Subject: 4.5 ml sample vial for our biobank

Hello,

We run a biobank and need a single-use screw-cap cryovial for 4.5 ml of liquid specimen. We use five million a year and throw each one away after thawing, so it has to be a cheap product.

The closed vials stand in box cells 13.8 mm clear across, in boxes 95 mm high inside. On the bench the tubes sit in racks with 12.7 mm holes and a floor, so they need not stand alone. We also spin them full at 17,000 g, with samples up to 1.2 g/ml. Our centrifuge cups have round bottoms, are 64 mm deep, and widen from 11.7 mm above the bottom to 12.4 mm at the mouth. Pipette tips with an 8.8 mm collar must pass right into the vial.

Staff wear gloves. The cap should come free within two turns and close with no more than 0.15 N·m. Some people overtighten, so it must survive 0.3 N·m with a wet cap.

The vials go into freezers and into the gas above liquid nitrogen, never into the liquid. A full vial must freeze without bursting or leaking. Closed, it must hold a pressure difference of 95 kPa, as the transport rules ask. We autoclave some at 121 °C with the cap loose, and wipe the outside with 70% ethanol or bleach.

We need to see the level, on a scale from 1.0 to 4.5 ml in 0.1 ml steps, good to 3%. Staff also write on the side. Seen from above in the box, each vial needs a colour code that we can change without opening it, with a simple hand tool and no more than 30 N.

Regards,
Biobank purchasing

---

**What the boxes, cups and freezer fix**

The rack hole limits the tube to less than 12.7 mm, the box cell limits the cap to less than 13.8 mm, and the box limits the closed length to 95 mm. Water swells 9% on freezing, so 4.5 ml becomes 4.9 ml. The load cases are 95 kPa inside, 0.3 N·m on a wet cap, and the liquid's own pressure in the centrifuge.

**Decisions**

1. **The thread goes inside the neck.** A cap that screws over the outside is the usual alternative. Even if it fills the 13.8 mm cell, ribs (0.7 mm across both sides), cap wall (1.6), play (0.2), thread (1.2) and neck wall (1.4) leave a mouth of 8.7 mm. The 8.8 mm tip collar doesn't pass. With a threaded plug, the neck stays 9.8 mm clear inside its thread ridge.

2. **The tube follows the centrifuge cup.** At 17,000 g, 60 mm of liquid at 1.2 g/ml presses with 1200 × 9.81 × 17,000 × 0.06 = 12.0 MPa. A free wall of 1 mm round a 4.8 mm radius would see about 58 MPa, well past the yield of polypropylene (about 30 MPa). The cup has to carry the wall, so the tube has a round bottom and tapers from 12.5 mm at the rim to 11.6 mm above the bottom. The 4.5 ml level lies at 61.5 mm, inside the 64 mm cup.

3. **Headspace sets the length.** The tube is 81.5 mm long, with a bore of 9.6 to 10.3 mm. About 5.5 ml lies under the plug. Freezing squeezes the air from 1.0 to 0.6 ml, so near 0 °C it reaches 1.0/0.6 × 273/293 = 1.6 bar absolute, or 0.6 bar over the outside. That is below the 95 kPa case.

4. **Tube and cap are both medical polypropylene.** It bears 121 °C, where polystyrene softens, and it resists ethanol and bleach. Using one plastic for both lets the thread shrink alike in the cold.

5. **A stepped neck gives the thread its height.** The core pin that forms the 10.3 mm bore must leave through the ridge. Standing 0.6 mm in from the bore, the ridge would be 9.1 mm across and would stretch 13%. The neck therefore steps out to 11.0 mm. The ridge is still 0.6 mm high but stands only 0.25 mm inside the bore, and stretches 0.5/9.8, about 5%. Narrowing the whole bore by 0.5 mm would avoid the stretch, but it costs about 0.5 ml of room and half a gram of plastic.

6. **A coarse single thread opens quickly and stays shut.** The pitch is 3.2 mm and the thread lets go after about 1.6 turns. A 2 mm pitch over the same 5 mm of engagement would need 2.5 turns. The lead angle is atan(3.2/(π × 10.3)) = 5.6°, below the friction angle of polypropylene on itself. The plug's thread is 10.8 mm over 9.6 mm, so the flanks overlap 0.5 mm a side.

7. **A silicone washer seals on a round bead.** A soft ring moulded onto the cap in a second shot would save a piece, but the thermoplastic elastomer we can mould doesn't bear 121 °C. The washer is 1.6 mm thick, of 50 Shore A, and the 0.5 mm wide rim bead sinks 0.3 mm into it (19%). We estimate 20 N of seal force; 95 kPa over the 12 mm bead circle lifts with 10.7 N. The washer sits in a groove behind an 11.4 mm collar, so it leaves with the cap.

8. **A hard seat limits overtightening.** The last 0.3 mm takes only 34° of turn, so a strong hand could crush the washer. A cone under the collar lands on a matching seat in the mouth 0.15 mm further in, which holds the squeeze to 28%.

9. **The colour code is a separate insert in the cap's hollow head.** With coloured caps, changing the code would mean opening the vial. The cap has to be cored out anyway, so the insert presses into that hollow, outside the sealed room. Three pads, 11.1 mm across in a 10.8 mm socket, hold it by friction. A snap groove would put an undercut in the socket. A 1.5 mm hole vents the socket and takes a pick.

10. **The scale is moulded on.** The 36 ticks stand 0.05 mm proud, so they don't notch the wall. Their heights follow the volume of the round floor and tapered bore. They cover at most 40° of the circumference, which leaves the rest for a printed writing patch.

**Making five million of each**

- **Tube:** injection moulded, gated in the middle of the bottom, in a one-piece cavity, so no seam crosses the rim. The tube shrinks onto a fixed pin while a threaded sleeve unscrews; a ring then strips it off. This asks for a taper of about a third of a degree and 45° flanks on the ticks. The wall is then treated and printed with the scale's numbers and the writing patch.
- **Cap:** injection moulded, gated in the plug's floor. Two slides form the thread and seal groove; the ribs and hollow draw along the axis. The flanks slope 20° so that the slides come free.
- **Washer:** pressed from a charge in a heated mould, with the flash at the edges of its top face, away from the sealing bands.
- **Colour insert:** injection moulded in a straight pull, parted at the pads.
- **Bought in:** granulate, pigment, silicone compound and ink. There are no bought parts.

**Assembly**

1. Stretch the washer over the collar into its groove (10.0 to 11.4 mm, 14%).
2. Press the insert down to its ledge, flush with the cap's top.
3. Hold the printed tube below its neck and screw the cap in to a set torque.
4. Check the height, leak-test samples, bag and irradiate.

**Check against the brief**

- **Box:** met at the normal squeeze. The closed vial is 91.4 mm long and 13.5 mm across. An overtightened washer may bulge to about 13.7 mm (estimate), which nearly fills the cell. This has to be measured, and the washer made smaller if it rubs.
- **Rack:** met, 12.5 mm in a 12.7 mm hole.
- **Pipette collar:** met, 9.8 mm clear at the thread ridge and 9.6 mm at the narrow end of the bore.
- **Turns to open:** met, about 1.6.
- **Gloves:** the cap has 40 ribs for grip; opening it in wet gloves is to be tested.
- **Closing torque:** to be tested; we estimate 0.12 N·m. Friction varies, and with it the squeeze.
- **0.3 N·m, wet:** to be tested. We estimate a pull of 170 N; over 1.5 × π × 10.3 × 0.5 = 24 mm² of flank that is about 7 MPa. The stop seat is narrower and may see 170/(π × 11.2 × 0.2) = 24 MPa, near yield; if it marks, it must be widened.
- **95 kPa:** the thinnest wall, at the mouth, sees 0.095 × 5.75/0.5 = 1.1 MPa, which is small against a yield of about 30 MPa. Tightness is to be tested, above all in the cold, where silicone stiffens.
- **Freezing full:** the room is there; bursting, leaking and knocks in the deep cold, where polypropylene is brittle, are to be tested. There is no pressure relief, so the vial must stay out of liquid nitrogen.
- **121 °C, ethanol and bleach:** the materials suit; the print and the insert's grip afterwards are to be tested.
- **17,000 g:** to be tested, and only in the fitted cup. The ticks, which stand on one side, use up about half its play. In a plain hole the limit is about 2,800 g, where the wall reaches a third of yield.
- **Scale, 3%:** drawn to the true volume; moulded tubes are to be tested. The tube is clear, so the level shows.
- **Writing:** there is room; the printed patch is to be tested. Neither it nor the scale's numbers are in the model yet.
- **Colour change, 30 N:** to be tested. We estimate 13 N to slide the insert, with a peak of 18 N as it goes in. Across the moulding tolerances the sliding force runs from 4 to 22 N, and at the tight limit the peak may reach 30 N. That leaves no margin, so the pads' overlap or its tolerance must be reduced before release.
- **Cheap:** not costed. The unscrewing tool and the separate washer are the price of the slim neck and the autoclave.

Two more weak spots remain. The joint between the cap's slides crosses the washer's seat, so it has to be lapped and kept tight. The cap's shoulder is about 2 mm thick, against 0.8 to 1 mm in the plug, and may sink. Unless a mould-filling study shows it flat under the washer, it must be cored thinner.

design.py (build123d, millimetres) builds the pieces and their assembly, and ends with product, the parts list, where each made piece names the folder of its shop programs. Its other words: bodies: what moves as one, the first standing still; joints: a tree, each at 0 in the pose drawn; holds_by: the pair that keeps a setting, or hand, or load; stops: copies that meet at the end of a range; order: each copy with the way it comes from, and how far; show: about six seconds of the product at work; stands: false if it is held, hung or bolted down; comes_out: pulls right out; tube: a soft hose that may be pinched shut; yearly: how many are made in a year; spec: the ratings, loads, sizes and flows of such a product; lead: screwed in along its way.

FILE: design.py
"""4.5 ml round-bottom cryovial with an internal thread and a silicone washer."""
from math import cos, pi, radians, sin, tan

from build123d import *


# Tube, to the cryovial standard: it goes into holes of 12.7 to 13.8
TUBE_L = 81.5
TUBE_D = 12.5
BOTTOM_D = 11.6
FLOOR_D = 9.6
FLOOR_T = 1.2  # leaves a full wall over the gate's flat
BORE_D = 10.3  # the core pin has to pass the thread's ridge, which limits its taper
NECK_D = 11.0  # stepped out from the bore, to give the ridge its height
MOUTH_D = 11.5  # leaves a narrow round bead as the rim
MOUTH_L = 2.5  # plain lead above the thread
GATE_D = 1.0
GATE_H = 0.2

MARKS = range(1000, 4501, 100)
LONG_MARKS = (1000, 2000, 3000, 4000, 4500)
SHORT_TICK = (0.2, 29)  # width, arc
LONG_TICK = (0.3, 40)
TICK_END = -4
TICK_H = 0.05

PITCH = 3.2
RIDGE_D = 9.8  # inside the neck's ridge, which the core pin may stretch by 5% as it leaves
CREST_D = 10.8
PLUG_D = 9.6
CREST_W = 1.8
RIDGE_W = 0.7
FLANK = 20
FORM_DEPTH = 0.9  # of either thread, with its root in the wall
THREAD_Z = -4.2  # middle of the plug's upper crest at the front, from the cap's shoulder
THREAD_LEAD_IN = 0.4
SHANK_D = 8.0  # the ridge ends on the core pin's ramp, which runs from the bore in to this shank
PIN_RAMP = 2.0
RUN_OUT = 0.6  # spare neck under the plug

# Seal: a washer of 50 Shore A, stretched over the collar into its groove
SEAL_D = 13.1  # drawn free; squeezed, it swells to the cap's width
SEAL_T = 1.6
SEAL_EDGE = 0.3
SEAL_BORE = 10.0
SQUEEZE = 0.3
OVERRUN = 0.15  # then the cone lands on its seat in the mouth, so the squeeze stays under 30%

# Cap
HEAD_H = 8.6
HEAD_D = 12.7
HEAD_DRAFT = 1.3
CAP_EDGE = 0.3
FLANGE_D = 13.5
FLANGE_T = 0.4
COLLAR_D = 11.4
COLLAR_H = 0.3
CONE_H = 0.7
PLUG_L = 8.0
RIBS = 40
RIB_CIRCLE_D = 12.6
RIB_R = 0.4
RIB_H = 7.5
RIB_NOSE = 0.8
SOCKET_D = 10.8  # straight, as the insert's seat, with room for its skirt to bulge between the pads
SOCKET_LEAD_IN = (0.15, 0.8)  # wide, deep
LEDGE_D = 9.3
CORE_DRAFT = 1
HOLLOW_D = 8.0
HOLLOW_FLOOR_D = 7.7
HOLLOW_STEP = 1.5
PLUG_FLOOR_T = 1.0

# Colour insert
INSERT_H = 4.7
INSERT_D = 10.2
PICK_HOLE = 1.5
PICK_CORNER = 0.3
PICK_R = 3.4
PICK_ANGLE = 15
INSERT_WALL = 0.7
INSERT_DRAFT = 0.7
FOOT_D = 9.8  # the skirt's tapered lead-in
PADS = 3  # they press into the socket, and the skirt gives between them
PAD_ARC = 24
PAD_D = 11.1
PAD_LAND = 0.5
PAD_RAMP = 1.0

SHOULDER_Z = TUBE_L + SEAL_T - SQUEEZE
LEDGE_Z = HEAD_H - INSERT_H
COLLAR_Z = -SEAL_T - COLLAR_H
TIP_Z = -SEAL_T - PLUG_L
NECK_Z = SHOULDER_Z + TIP_Z - RUN_OUT
BORE_Z = NECK_Z - THREAD_LEAD_IN
RIM_R = (TUBE_D - MOUTH_D) / 4
RIM_Z = TUBE_L - RIM_R
BOTTOM_Z = BOTTOM_D / 2
BOWL_Z = FLOOR_T + FLOOR_D / 2


def tube_radius(z):
    return (BOTTOM_D + (TUBE_D - BOTTOM_D) * (z - BOTTOM_Z) / (RIM_Z - BOTTOM_Z)) / 2


def level(microlitres):
    """Height of that volume in the round floor and the tapered bore."""
    r = FLOOR_D / 2
    taper = (BORE_D / 2 - r) / (BORE_Z - BOWL_Z)
    in_bore = microlitres - 2 / 3 * pi * r**3
    return BOWL_Z + ((r**3 + 3 * taper * in_bore / pi) ** (1 / 3) - r) / taper


def seat_z(d):
    """Height of that diameter on the mouth's seat, which has the slope of the cap's cone."""
    return SHOULDER_Z + COLLAR_Z - OVERRUN - CONE_H * (COLLAR_D - d) / (COLLAR_D - PLUG_D)


def thread(crest_r, root_r, crest_w, front_z, outline):
    """Three turns, trimmed to a revolved outline; the top one's crest passes the front at front_z."""
    root_w = crest_w + 2 * FORM_DEPTH * tan(radians(FLANK))
    start_z = front_z - 2.75 * PITCH  # the turns start at +X, a quarter turn past the front
    with BuildPart() as turn:
        with BuildSketch(Plane.XZ):
            Polygon((root_r, -root_w / 2), (crest_r, -crest_w / 2), (crest_r, crest_w / 2), (root_r, root_w / 2), align=None)
        sweep(path=Helix(PITCH, PITCH, crest_r, mode=Mode.PRIVATE), is_frenet=True)
    with BuildPart() as turns:
        with Locations([(0, 0, start_z + k * PITCH) for k in range(3)]):
            add(turn.part)
        with BuildSketch(Plane.XZ):
            Polygon(*outline, align=None)
        revolve(axis=Axis.Z, mode=Mode.INTERSECT)
    return turns.part


def neck_ridge():
    """It lies on the upper flank of the plug's thread, and runs out into the bore below and the mouth above."""
    r, root_r, top_z = RIDGE_D / 2, RIDGE_D / 2 + FORM_DEPTH, TUBE_L - MOUTH_L
    flank_z = SHOULDER_Z + THREAD_Z + CREST_W / 2 + (CREST_D - RIDGE_D) / 2 * tan(radians(FLANK))
    outline = [(BORE_D / 2, BORE_Z), (TUBE_D / 2, BORE_Z), (TUBE_D / 2, top_z),
               (SHANK_D / 2, top_z - 2 * THREAD_LEAD_IN), (SHANK_D / 2, BORE_Z + PIN_RAMP)]
    return thread(r, root_r, RIDGE_W, flank_z + RIDGE_W / 2, outline)


def make_tube(plain_neck=False):
    """plain_neck leaves out the ridge, as the mould draws the thread that its unscrewing sleeve forms."""
    ridge = neck_ridge()
    with BuildPart() as tube:
        # Round bottom, tapered wall and rim bead; then mouth, seat, neck, bore and floor
        with BuildSketch(Plane.XZ):
            with BuildLine():
                bottom = CenterArc((0, BOTTOM_Z), BOTTOM_D / 2, -90, 90)
                rim = CenterArc((TUBE_D / 2 - RIM_R, RIM_Z), RIM_R, 0, 180)
                floor = CenterArc((0, BOWL_Z), FLOOR_D / 2, -90, 90)
                Line(bottom @ 1, rim @ 0)
                Polyline(rim @ 1, (MOUTH_D / 2, seat_z(MOUTH_D)), (NECK_D / 2, seat_z(NECK_D)), (NECK_D / 2, NECK_Z),
                         (BORE_D / 2, BORE_Z), floor @ 1)
                Line(floor @ 0, bottom @ 0)
            make_face()
        revolve(axis=Axis.Z)
        # The gate's pip on a small flat
        split(bisect_by=Plane.XY.offset(GATE_H))
        Cylinder(GATE_D / 2, GATE_H, align=(Align.CENTER, Align.CENTER, Align.MIN))
        # Ticks, with sloping flanks that slip out of the cavity
        for mark in MARKS:
            width, arc = LONG_TICK if mark in LONG_MARKS else SHORT_TICK
            with BuildSketch(Plane.XZ.rotated((0, 0, TICK_END - arc - 90))):
                with Locations((tube_radius(level(mark)), level(mark))):
                    Trapezoid(width + 4 * TICK_H, 2 * TICK_H, 45, rotation=-90)
            revolve(axis=Axis.Z, revolution_arc=arc)
        if not plain_neck:
            add(ridge)
    return tube.part


def grip_rib():
    """A round rib with a tapered nose, leaning with the head's draft."""
    with BuildPart() as rib:
        with BuildSketch(Plane.XZ):
            with BuildLine():
                side = Polyline((0, RIB_H), (0, FLANGE_T / 2), (RIB_R, FLANGE_T / 2), (RIB_R, RIB_H - RIB_NOSE))
                TangentArc(side @ 1, side @ 0, tangent=(0, 1))
            make_face()
        revolve(axis=Axis.Z)
    return Rot(Y=-HEAD_DRAFT) * rib.part


def make_cap():
    """The origin is the middle of the shoulder that carries the seal."""
    top_r = HEAD_D / 2 - HEAD_H * tan(radians(HEAD_DRAFT))
    step_r = LEDGE_D / 2 - (LEDGE_Z - HOLLOW_STEP) * tan(radians(CORE_DRAFT))
    lead_w, lead_h = SOCKET_LEAD_IN
    r, root_r = CREST_D / 2, CREST_D / 2 - FORM_DEPTH
    outline = [(0, TIP_Z), (root_r, TIP_Z), (r + FORM_DEPTH, TIP_Z + 2 * THREAD_LEAD_IN), (r + FORM_DEPTH, 0), (0, 0)]
    ridge = thread(r, root_r, CREST_W, THREAD_Z, outline)
    rib = grip_rib()
    with BuildPart() as cap:
        # Plug, cone, collar, seal groove, flange and head
        with BuildSketch(Plane.XZ) as outside:
            Polygon((0, TIP_Z), (PLUG_D / 2, TIP_Z), (PLUG_D / 2, COLLAR_Z - CONE_H), (COLLAR_D / 2, COLLAR_Z),
                    (COLLAR_D / 2, -SEAL_T), (SEAL_BORE / 2, -SEAL_T), (SEAL_BORE / 2, 0), (FLANGE_D / 2, 0),
                    (FLANGE_D / 2, FLANGE_T), (HEAD_D / 2, FLANGE_T), (top_r, HEAD_H), (0, HEAD_H), align=None)
            fillet([outside.vertices().group_by(Axis.Y)[end].sort_by(Axis.X)[-1] for end in (0, -1)], CAP_EDGE)
        revolve(axis=Axis.Z)
        with PolarLocations(RIB_CIRCLE_D / 2, RIBS):
            add(rib)
        # Socket with lead-in and ledge for the insert, and the hollow down to the plug's floor
        with BuildSketch(Plane.XZ) as hollow:
            Polygon((0, TIP_Z + PLUG_FLOOR_T), (HOLLOW_FLOOR_D / 2, TIP_Z + PLUG_FLOOR_T), (HOLLOW_D / 2, 0),
                    (step_r, HOLLOW_STEP), (LEDGE_D / 2, LEDGE_Z), (SOCKET_D / 2, LEDGE_Z), (SOCKET_D / 2, HEAD_H - lead_h),
                    (SOCKET_D / 2 + lead_w, HEAD_H), (0, HEAD_H), align=None)
            fillet([v for v in hollow.vertices() if v.X > 1 and v.Y < LEDGE_Z - 1], PLUG_FLOOR_T / 2)
        revolve(axis=Axis.Z, mode=Mode.SUBTRACT)
        add(ridge)
    return cap.part


def make_seal():
    """Drawn unsqueezed; the tube's rim sinks into its underside."""
    with BuildPart() as seal:
        with BuildSketch():
            Circle(SEAL_D / 2)
            Circle(SEAL_BORE / 2, mode=Mode.SUBTRACT)
        extrude(amount=-SEAL_T)
        fillet(seal.edges().group_by(Axis.Z)[0].sort_by(SortBy.LENGTH)[-1], SEAL_EDGE)
    return seal.part


def make_colour_insert():
    inner_r, ceiling_z = INSERT_D / 2 - INSERT_WALL, INSERT_H - INSERT_WALL
    lean = tan(radians(INSERT_DRAFT))
    pad_z = PAD_RAMP + PAD_LAND
    with BuildPart() as insert:
        with BuildSketch(Plane.XZ):
            Polygon((inner_r, 0), (FOOT_D / 2, 0), (INSERT_D / 2, PAD_RAMP), (INSERT_D / 2 - lean * (INSERT_H - PAD_RAMP), INSERT_H),
                    (0, INSERT_H), (0, ceiling_z), (inner_r - lean * ceiling_z, ceiling_z), align=None)
        revolve(axis=Axis.Z)
        for k in range(PADS):
            with BuildSketch(Plane.XZ.rotated((0, 0, k * 360 / PADS - PAD_ARC / 2))):
                Polygon((FOOT_D / 2, 0), (PAD_D / 2, PAD_RAMP), (PAD_D / 2, pad_z), (FOOT_D / 2, pad_z + PAD_RAMP), align=None)
            revolve(axis=Axis.Z, revolution_arc=PAD_ARC)
        # The hole vents the socket and takes a pick
        with BuildSketch(Plane.XY.offset(INSERT_H)):
            with Locations((PICK_R, 0)):
                RectangleRounded(PICK_HOLE, PICK_HOLE, PICK_CORNER)
        extrude(amount=-INSERT_WALL, mode=Mode.SUBTRACT)
    return insert.part


if __name__ == "__main__":
    assembly = Compound(children=[
        Location((0, 0, 0)) * make_tube(),  # Tube-1
        Location((0, 0, SHOULDER_Z)) * make_cap(),  # Cap-1
        Location((0, 0, SHOULDER_Z)) * make_seal(),  # Seal-1
        Location((0, 0, SHOULDER_Z + LEDGE_Z), (0, 0, PICK_ANGLE)) * make_colour_insert(),  # Colour insert-1
    ])

UP = [0, 0, 1]
RIM = [0, 0, TUBE_L]
TOP_Z = SHOULDER_Z + HEAD_H
RIB_GRIP = [RIB_CIRCLE_D / 2 + RIB_R, 0, SHOULDER_Z + RIB_H / 2]
SEAL_FREE = round(360 * SQUEEZE / PITCH)
THREAD_FREE = 560
CAP_OFF = 990
INSERT_OUT = 6
ADAPTER_PLAY = 0.1
PICK_AT = [PICK_R * cos(radians(PICK_ANGLE)), PICK_R * sin(radians(PICK_ANGLE)), TOP_Z]
CAP_ACT = {"joint": "unscrew", "grip": "Cap-1", "at": RIB_GRIP, "hold": "Tube-1",
           "by": [["Seal-1", "Tube-1"], ["Cap-1", "Tube-1"]], "source": "worked"}
INSERT_ACT = {"joint": "insert", "grip": "Colour insert-1", "hold": "Cap-1",
              "by": [["Colour insert-1", "Cap-1"]], "source": "worked"}
RACK_ACT = {"mate": "cryovial hole", "grip": "Cap-1", "at": RIB_GRIP, "by": ["weight"], "source": "worked"}

product = {
    "name": "4.5 ml screw-cap cryovial",
    "yearly": 5000000,
    "stands": False,  # held in a hand or rack
    "pieces": {
        "Tube": {"folder": "tube", "material": "PP medical", "finish": "clear"},
        "Cap": {"folder": "cap", "material": "PP medical", "finish": "translucent #d6d6dc plastic"},
        "Seal": {"folder": "seal", "material": "silicone", "finish": "#a5a8a8 plastic"},
        "Colour insert": {"folder": "colour_insert", "material": "PP medical", "finish": "#9594a5 plastic"},
    },
    "bodies": {"tube": ["Tube-1"], "cap": ["Cap-1", "Seal-1"], "insert": ["Colour insert-1"]},
    "joints": [
        {"name": "unscrew", "type": "screw", "on": "tube", "moves": "cap", "at": RIM, "axis": UP, "pitch": PITCH,
         "range": [0, CAP_OFF], "comes_out": True, "holds_by": ["Seal-1", "Tube-1"]},
        {"name": "insert", "type": "slide", "on": "cap", "moves": "insert", "at": [0, 0, TOP_Z], "axis": UP,
         "range": [0, INSERT_OUT], "comes_out": True, "holds_by": ["Colour insert-1", "Cap-1"]},
    ],
    # The cap ends on its seal; the cone's seat, OVERRUN further in, only takes overtightening
    "stops": [{"joint": "unscrew", "at": 0, "between": ["Seal-1", "Tube-1"]},
              {"joint": "insert", "at": 0, "between": ["Colour insert-1", "Cap-1"]}],
    "order": [
        {"put": ["Tube-1"]},
        {"group": "closure", "steps": [{"put": ["Cap-1"]}, {"put": ["Seal-1"], "from": [0, 0, -1], "travel": 10},
                                       {"put": ["Colour insert-1"], "from": UP, "travel": INSERT_OUT}]},
        {"put": ["@closure"], "from": UP, "travel": 10, "lead": PITCH, "at": RIM},
    ],
    "show": [{"move": {"unscrew": CAP_OFF}, "seconds": 2.2}, {"move": {"unscrew": 0}, "seconds": 2.2},
             {"move": {"insert": INSERT_OUT}, "seconds": 0.8}, {"move": {"insert": 0}, "seconds": 0.8}],
    "spec": {
        "size": [FLANGE_D, FLANGE_D, TOP_Z], "grams": 3.5,
        "mates": [["Tube-1", "cryovial"]],
        "wetted": ["Tube-1", "Cap-1", "Seal-1"],
        # Autoclaved with the cap loose; kept over liquid nitrogen, not in it
        "meets": ["water", "ethanol", "bleach", "autoclave"], "range_c": [-196, 121], "bar": 0.95,
        # As with every such vial, the rotor's adapter carries the wall at top speed; a plain hole does not
        "rcf": 17000,
        "rcf_only_in": {"adapter": "a cup that follows the round bottom and the taper", "depth": round(level(MARKS[-1]) + 2),
                        "bottom_d": BOTTOM_D + ADAPTER_PLAY, "mouth_d": round(2 * tube_radius(level(MARKS[-1])) + ADAPTER_PLAY, 1)},
        "rcf_without_adapter": 2800,  # full, at 1.2 g/ml and a third of the wall's yield
        "loads": [{"in": "Tube-1", "bar": 0.95}, {"joint": "unscrew", "newton_metres": 0.3}],
        "flows": [{"of": "water", "bar": 0.95, "in": [0, 0, level(MARKS[-1])], "out": [TUBE_D, 0, TUBE_L],
                   "open": {"unscrew": CAP_OFF}, "shut": {"unscrew": 0}}],
        "acts": [  # with the vial empty
            {"act": "lift", **RACK_ACT, "from": 0, "to": TUBE_L, "curve": [[0, 0.034], [TUBE_L, 0.034]]},
            {"act": "screw cap open", **CAP_ACT, "from": 0, "to": CAP_OFF,
             "curve": [[0, 0], [3, 65], [SEAL_FREE, 4], [THREAD_FREE, 2], [CAP_OFF, 0]]},
            {"act": "screw cap close", **CAP_ACT, "from": CAP_OFF, "to": 0,
             "curve": [[CAP_OFF, 0], [THREAD_FREE, 2], [SEAL_FREE, 4], [SEAL_FREE / 2, 50], [0, 115]]},
            {"act": "prise colour insert out with a pick", **INSERT_ACT, "at": PICK_AT, "from": 0, "to": INSERT_OUT,
             "curve": [[0, 0], [0.1, 14], [2.8, 12], [3.0, 4], [3.7, 0], [INSERT_OUT, 0]]},
            {"act": "press colour insert in", **INSERT_ACT, "at": [0, 0, TOP_Z], "from": INSERT_OUT, "to": 0,
             "curve": [[INSERT_OUT, 0], [3.7, 0], [2.9, 18], [2.6, 12], [0, 12]]},
            {"act": "set back in the rack", **RACK_ACT, "from": TUBE_L, "to": 0, "curve": [[TUBE_L, -0.034], [0, -0.034]]},
        ],
    },
}
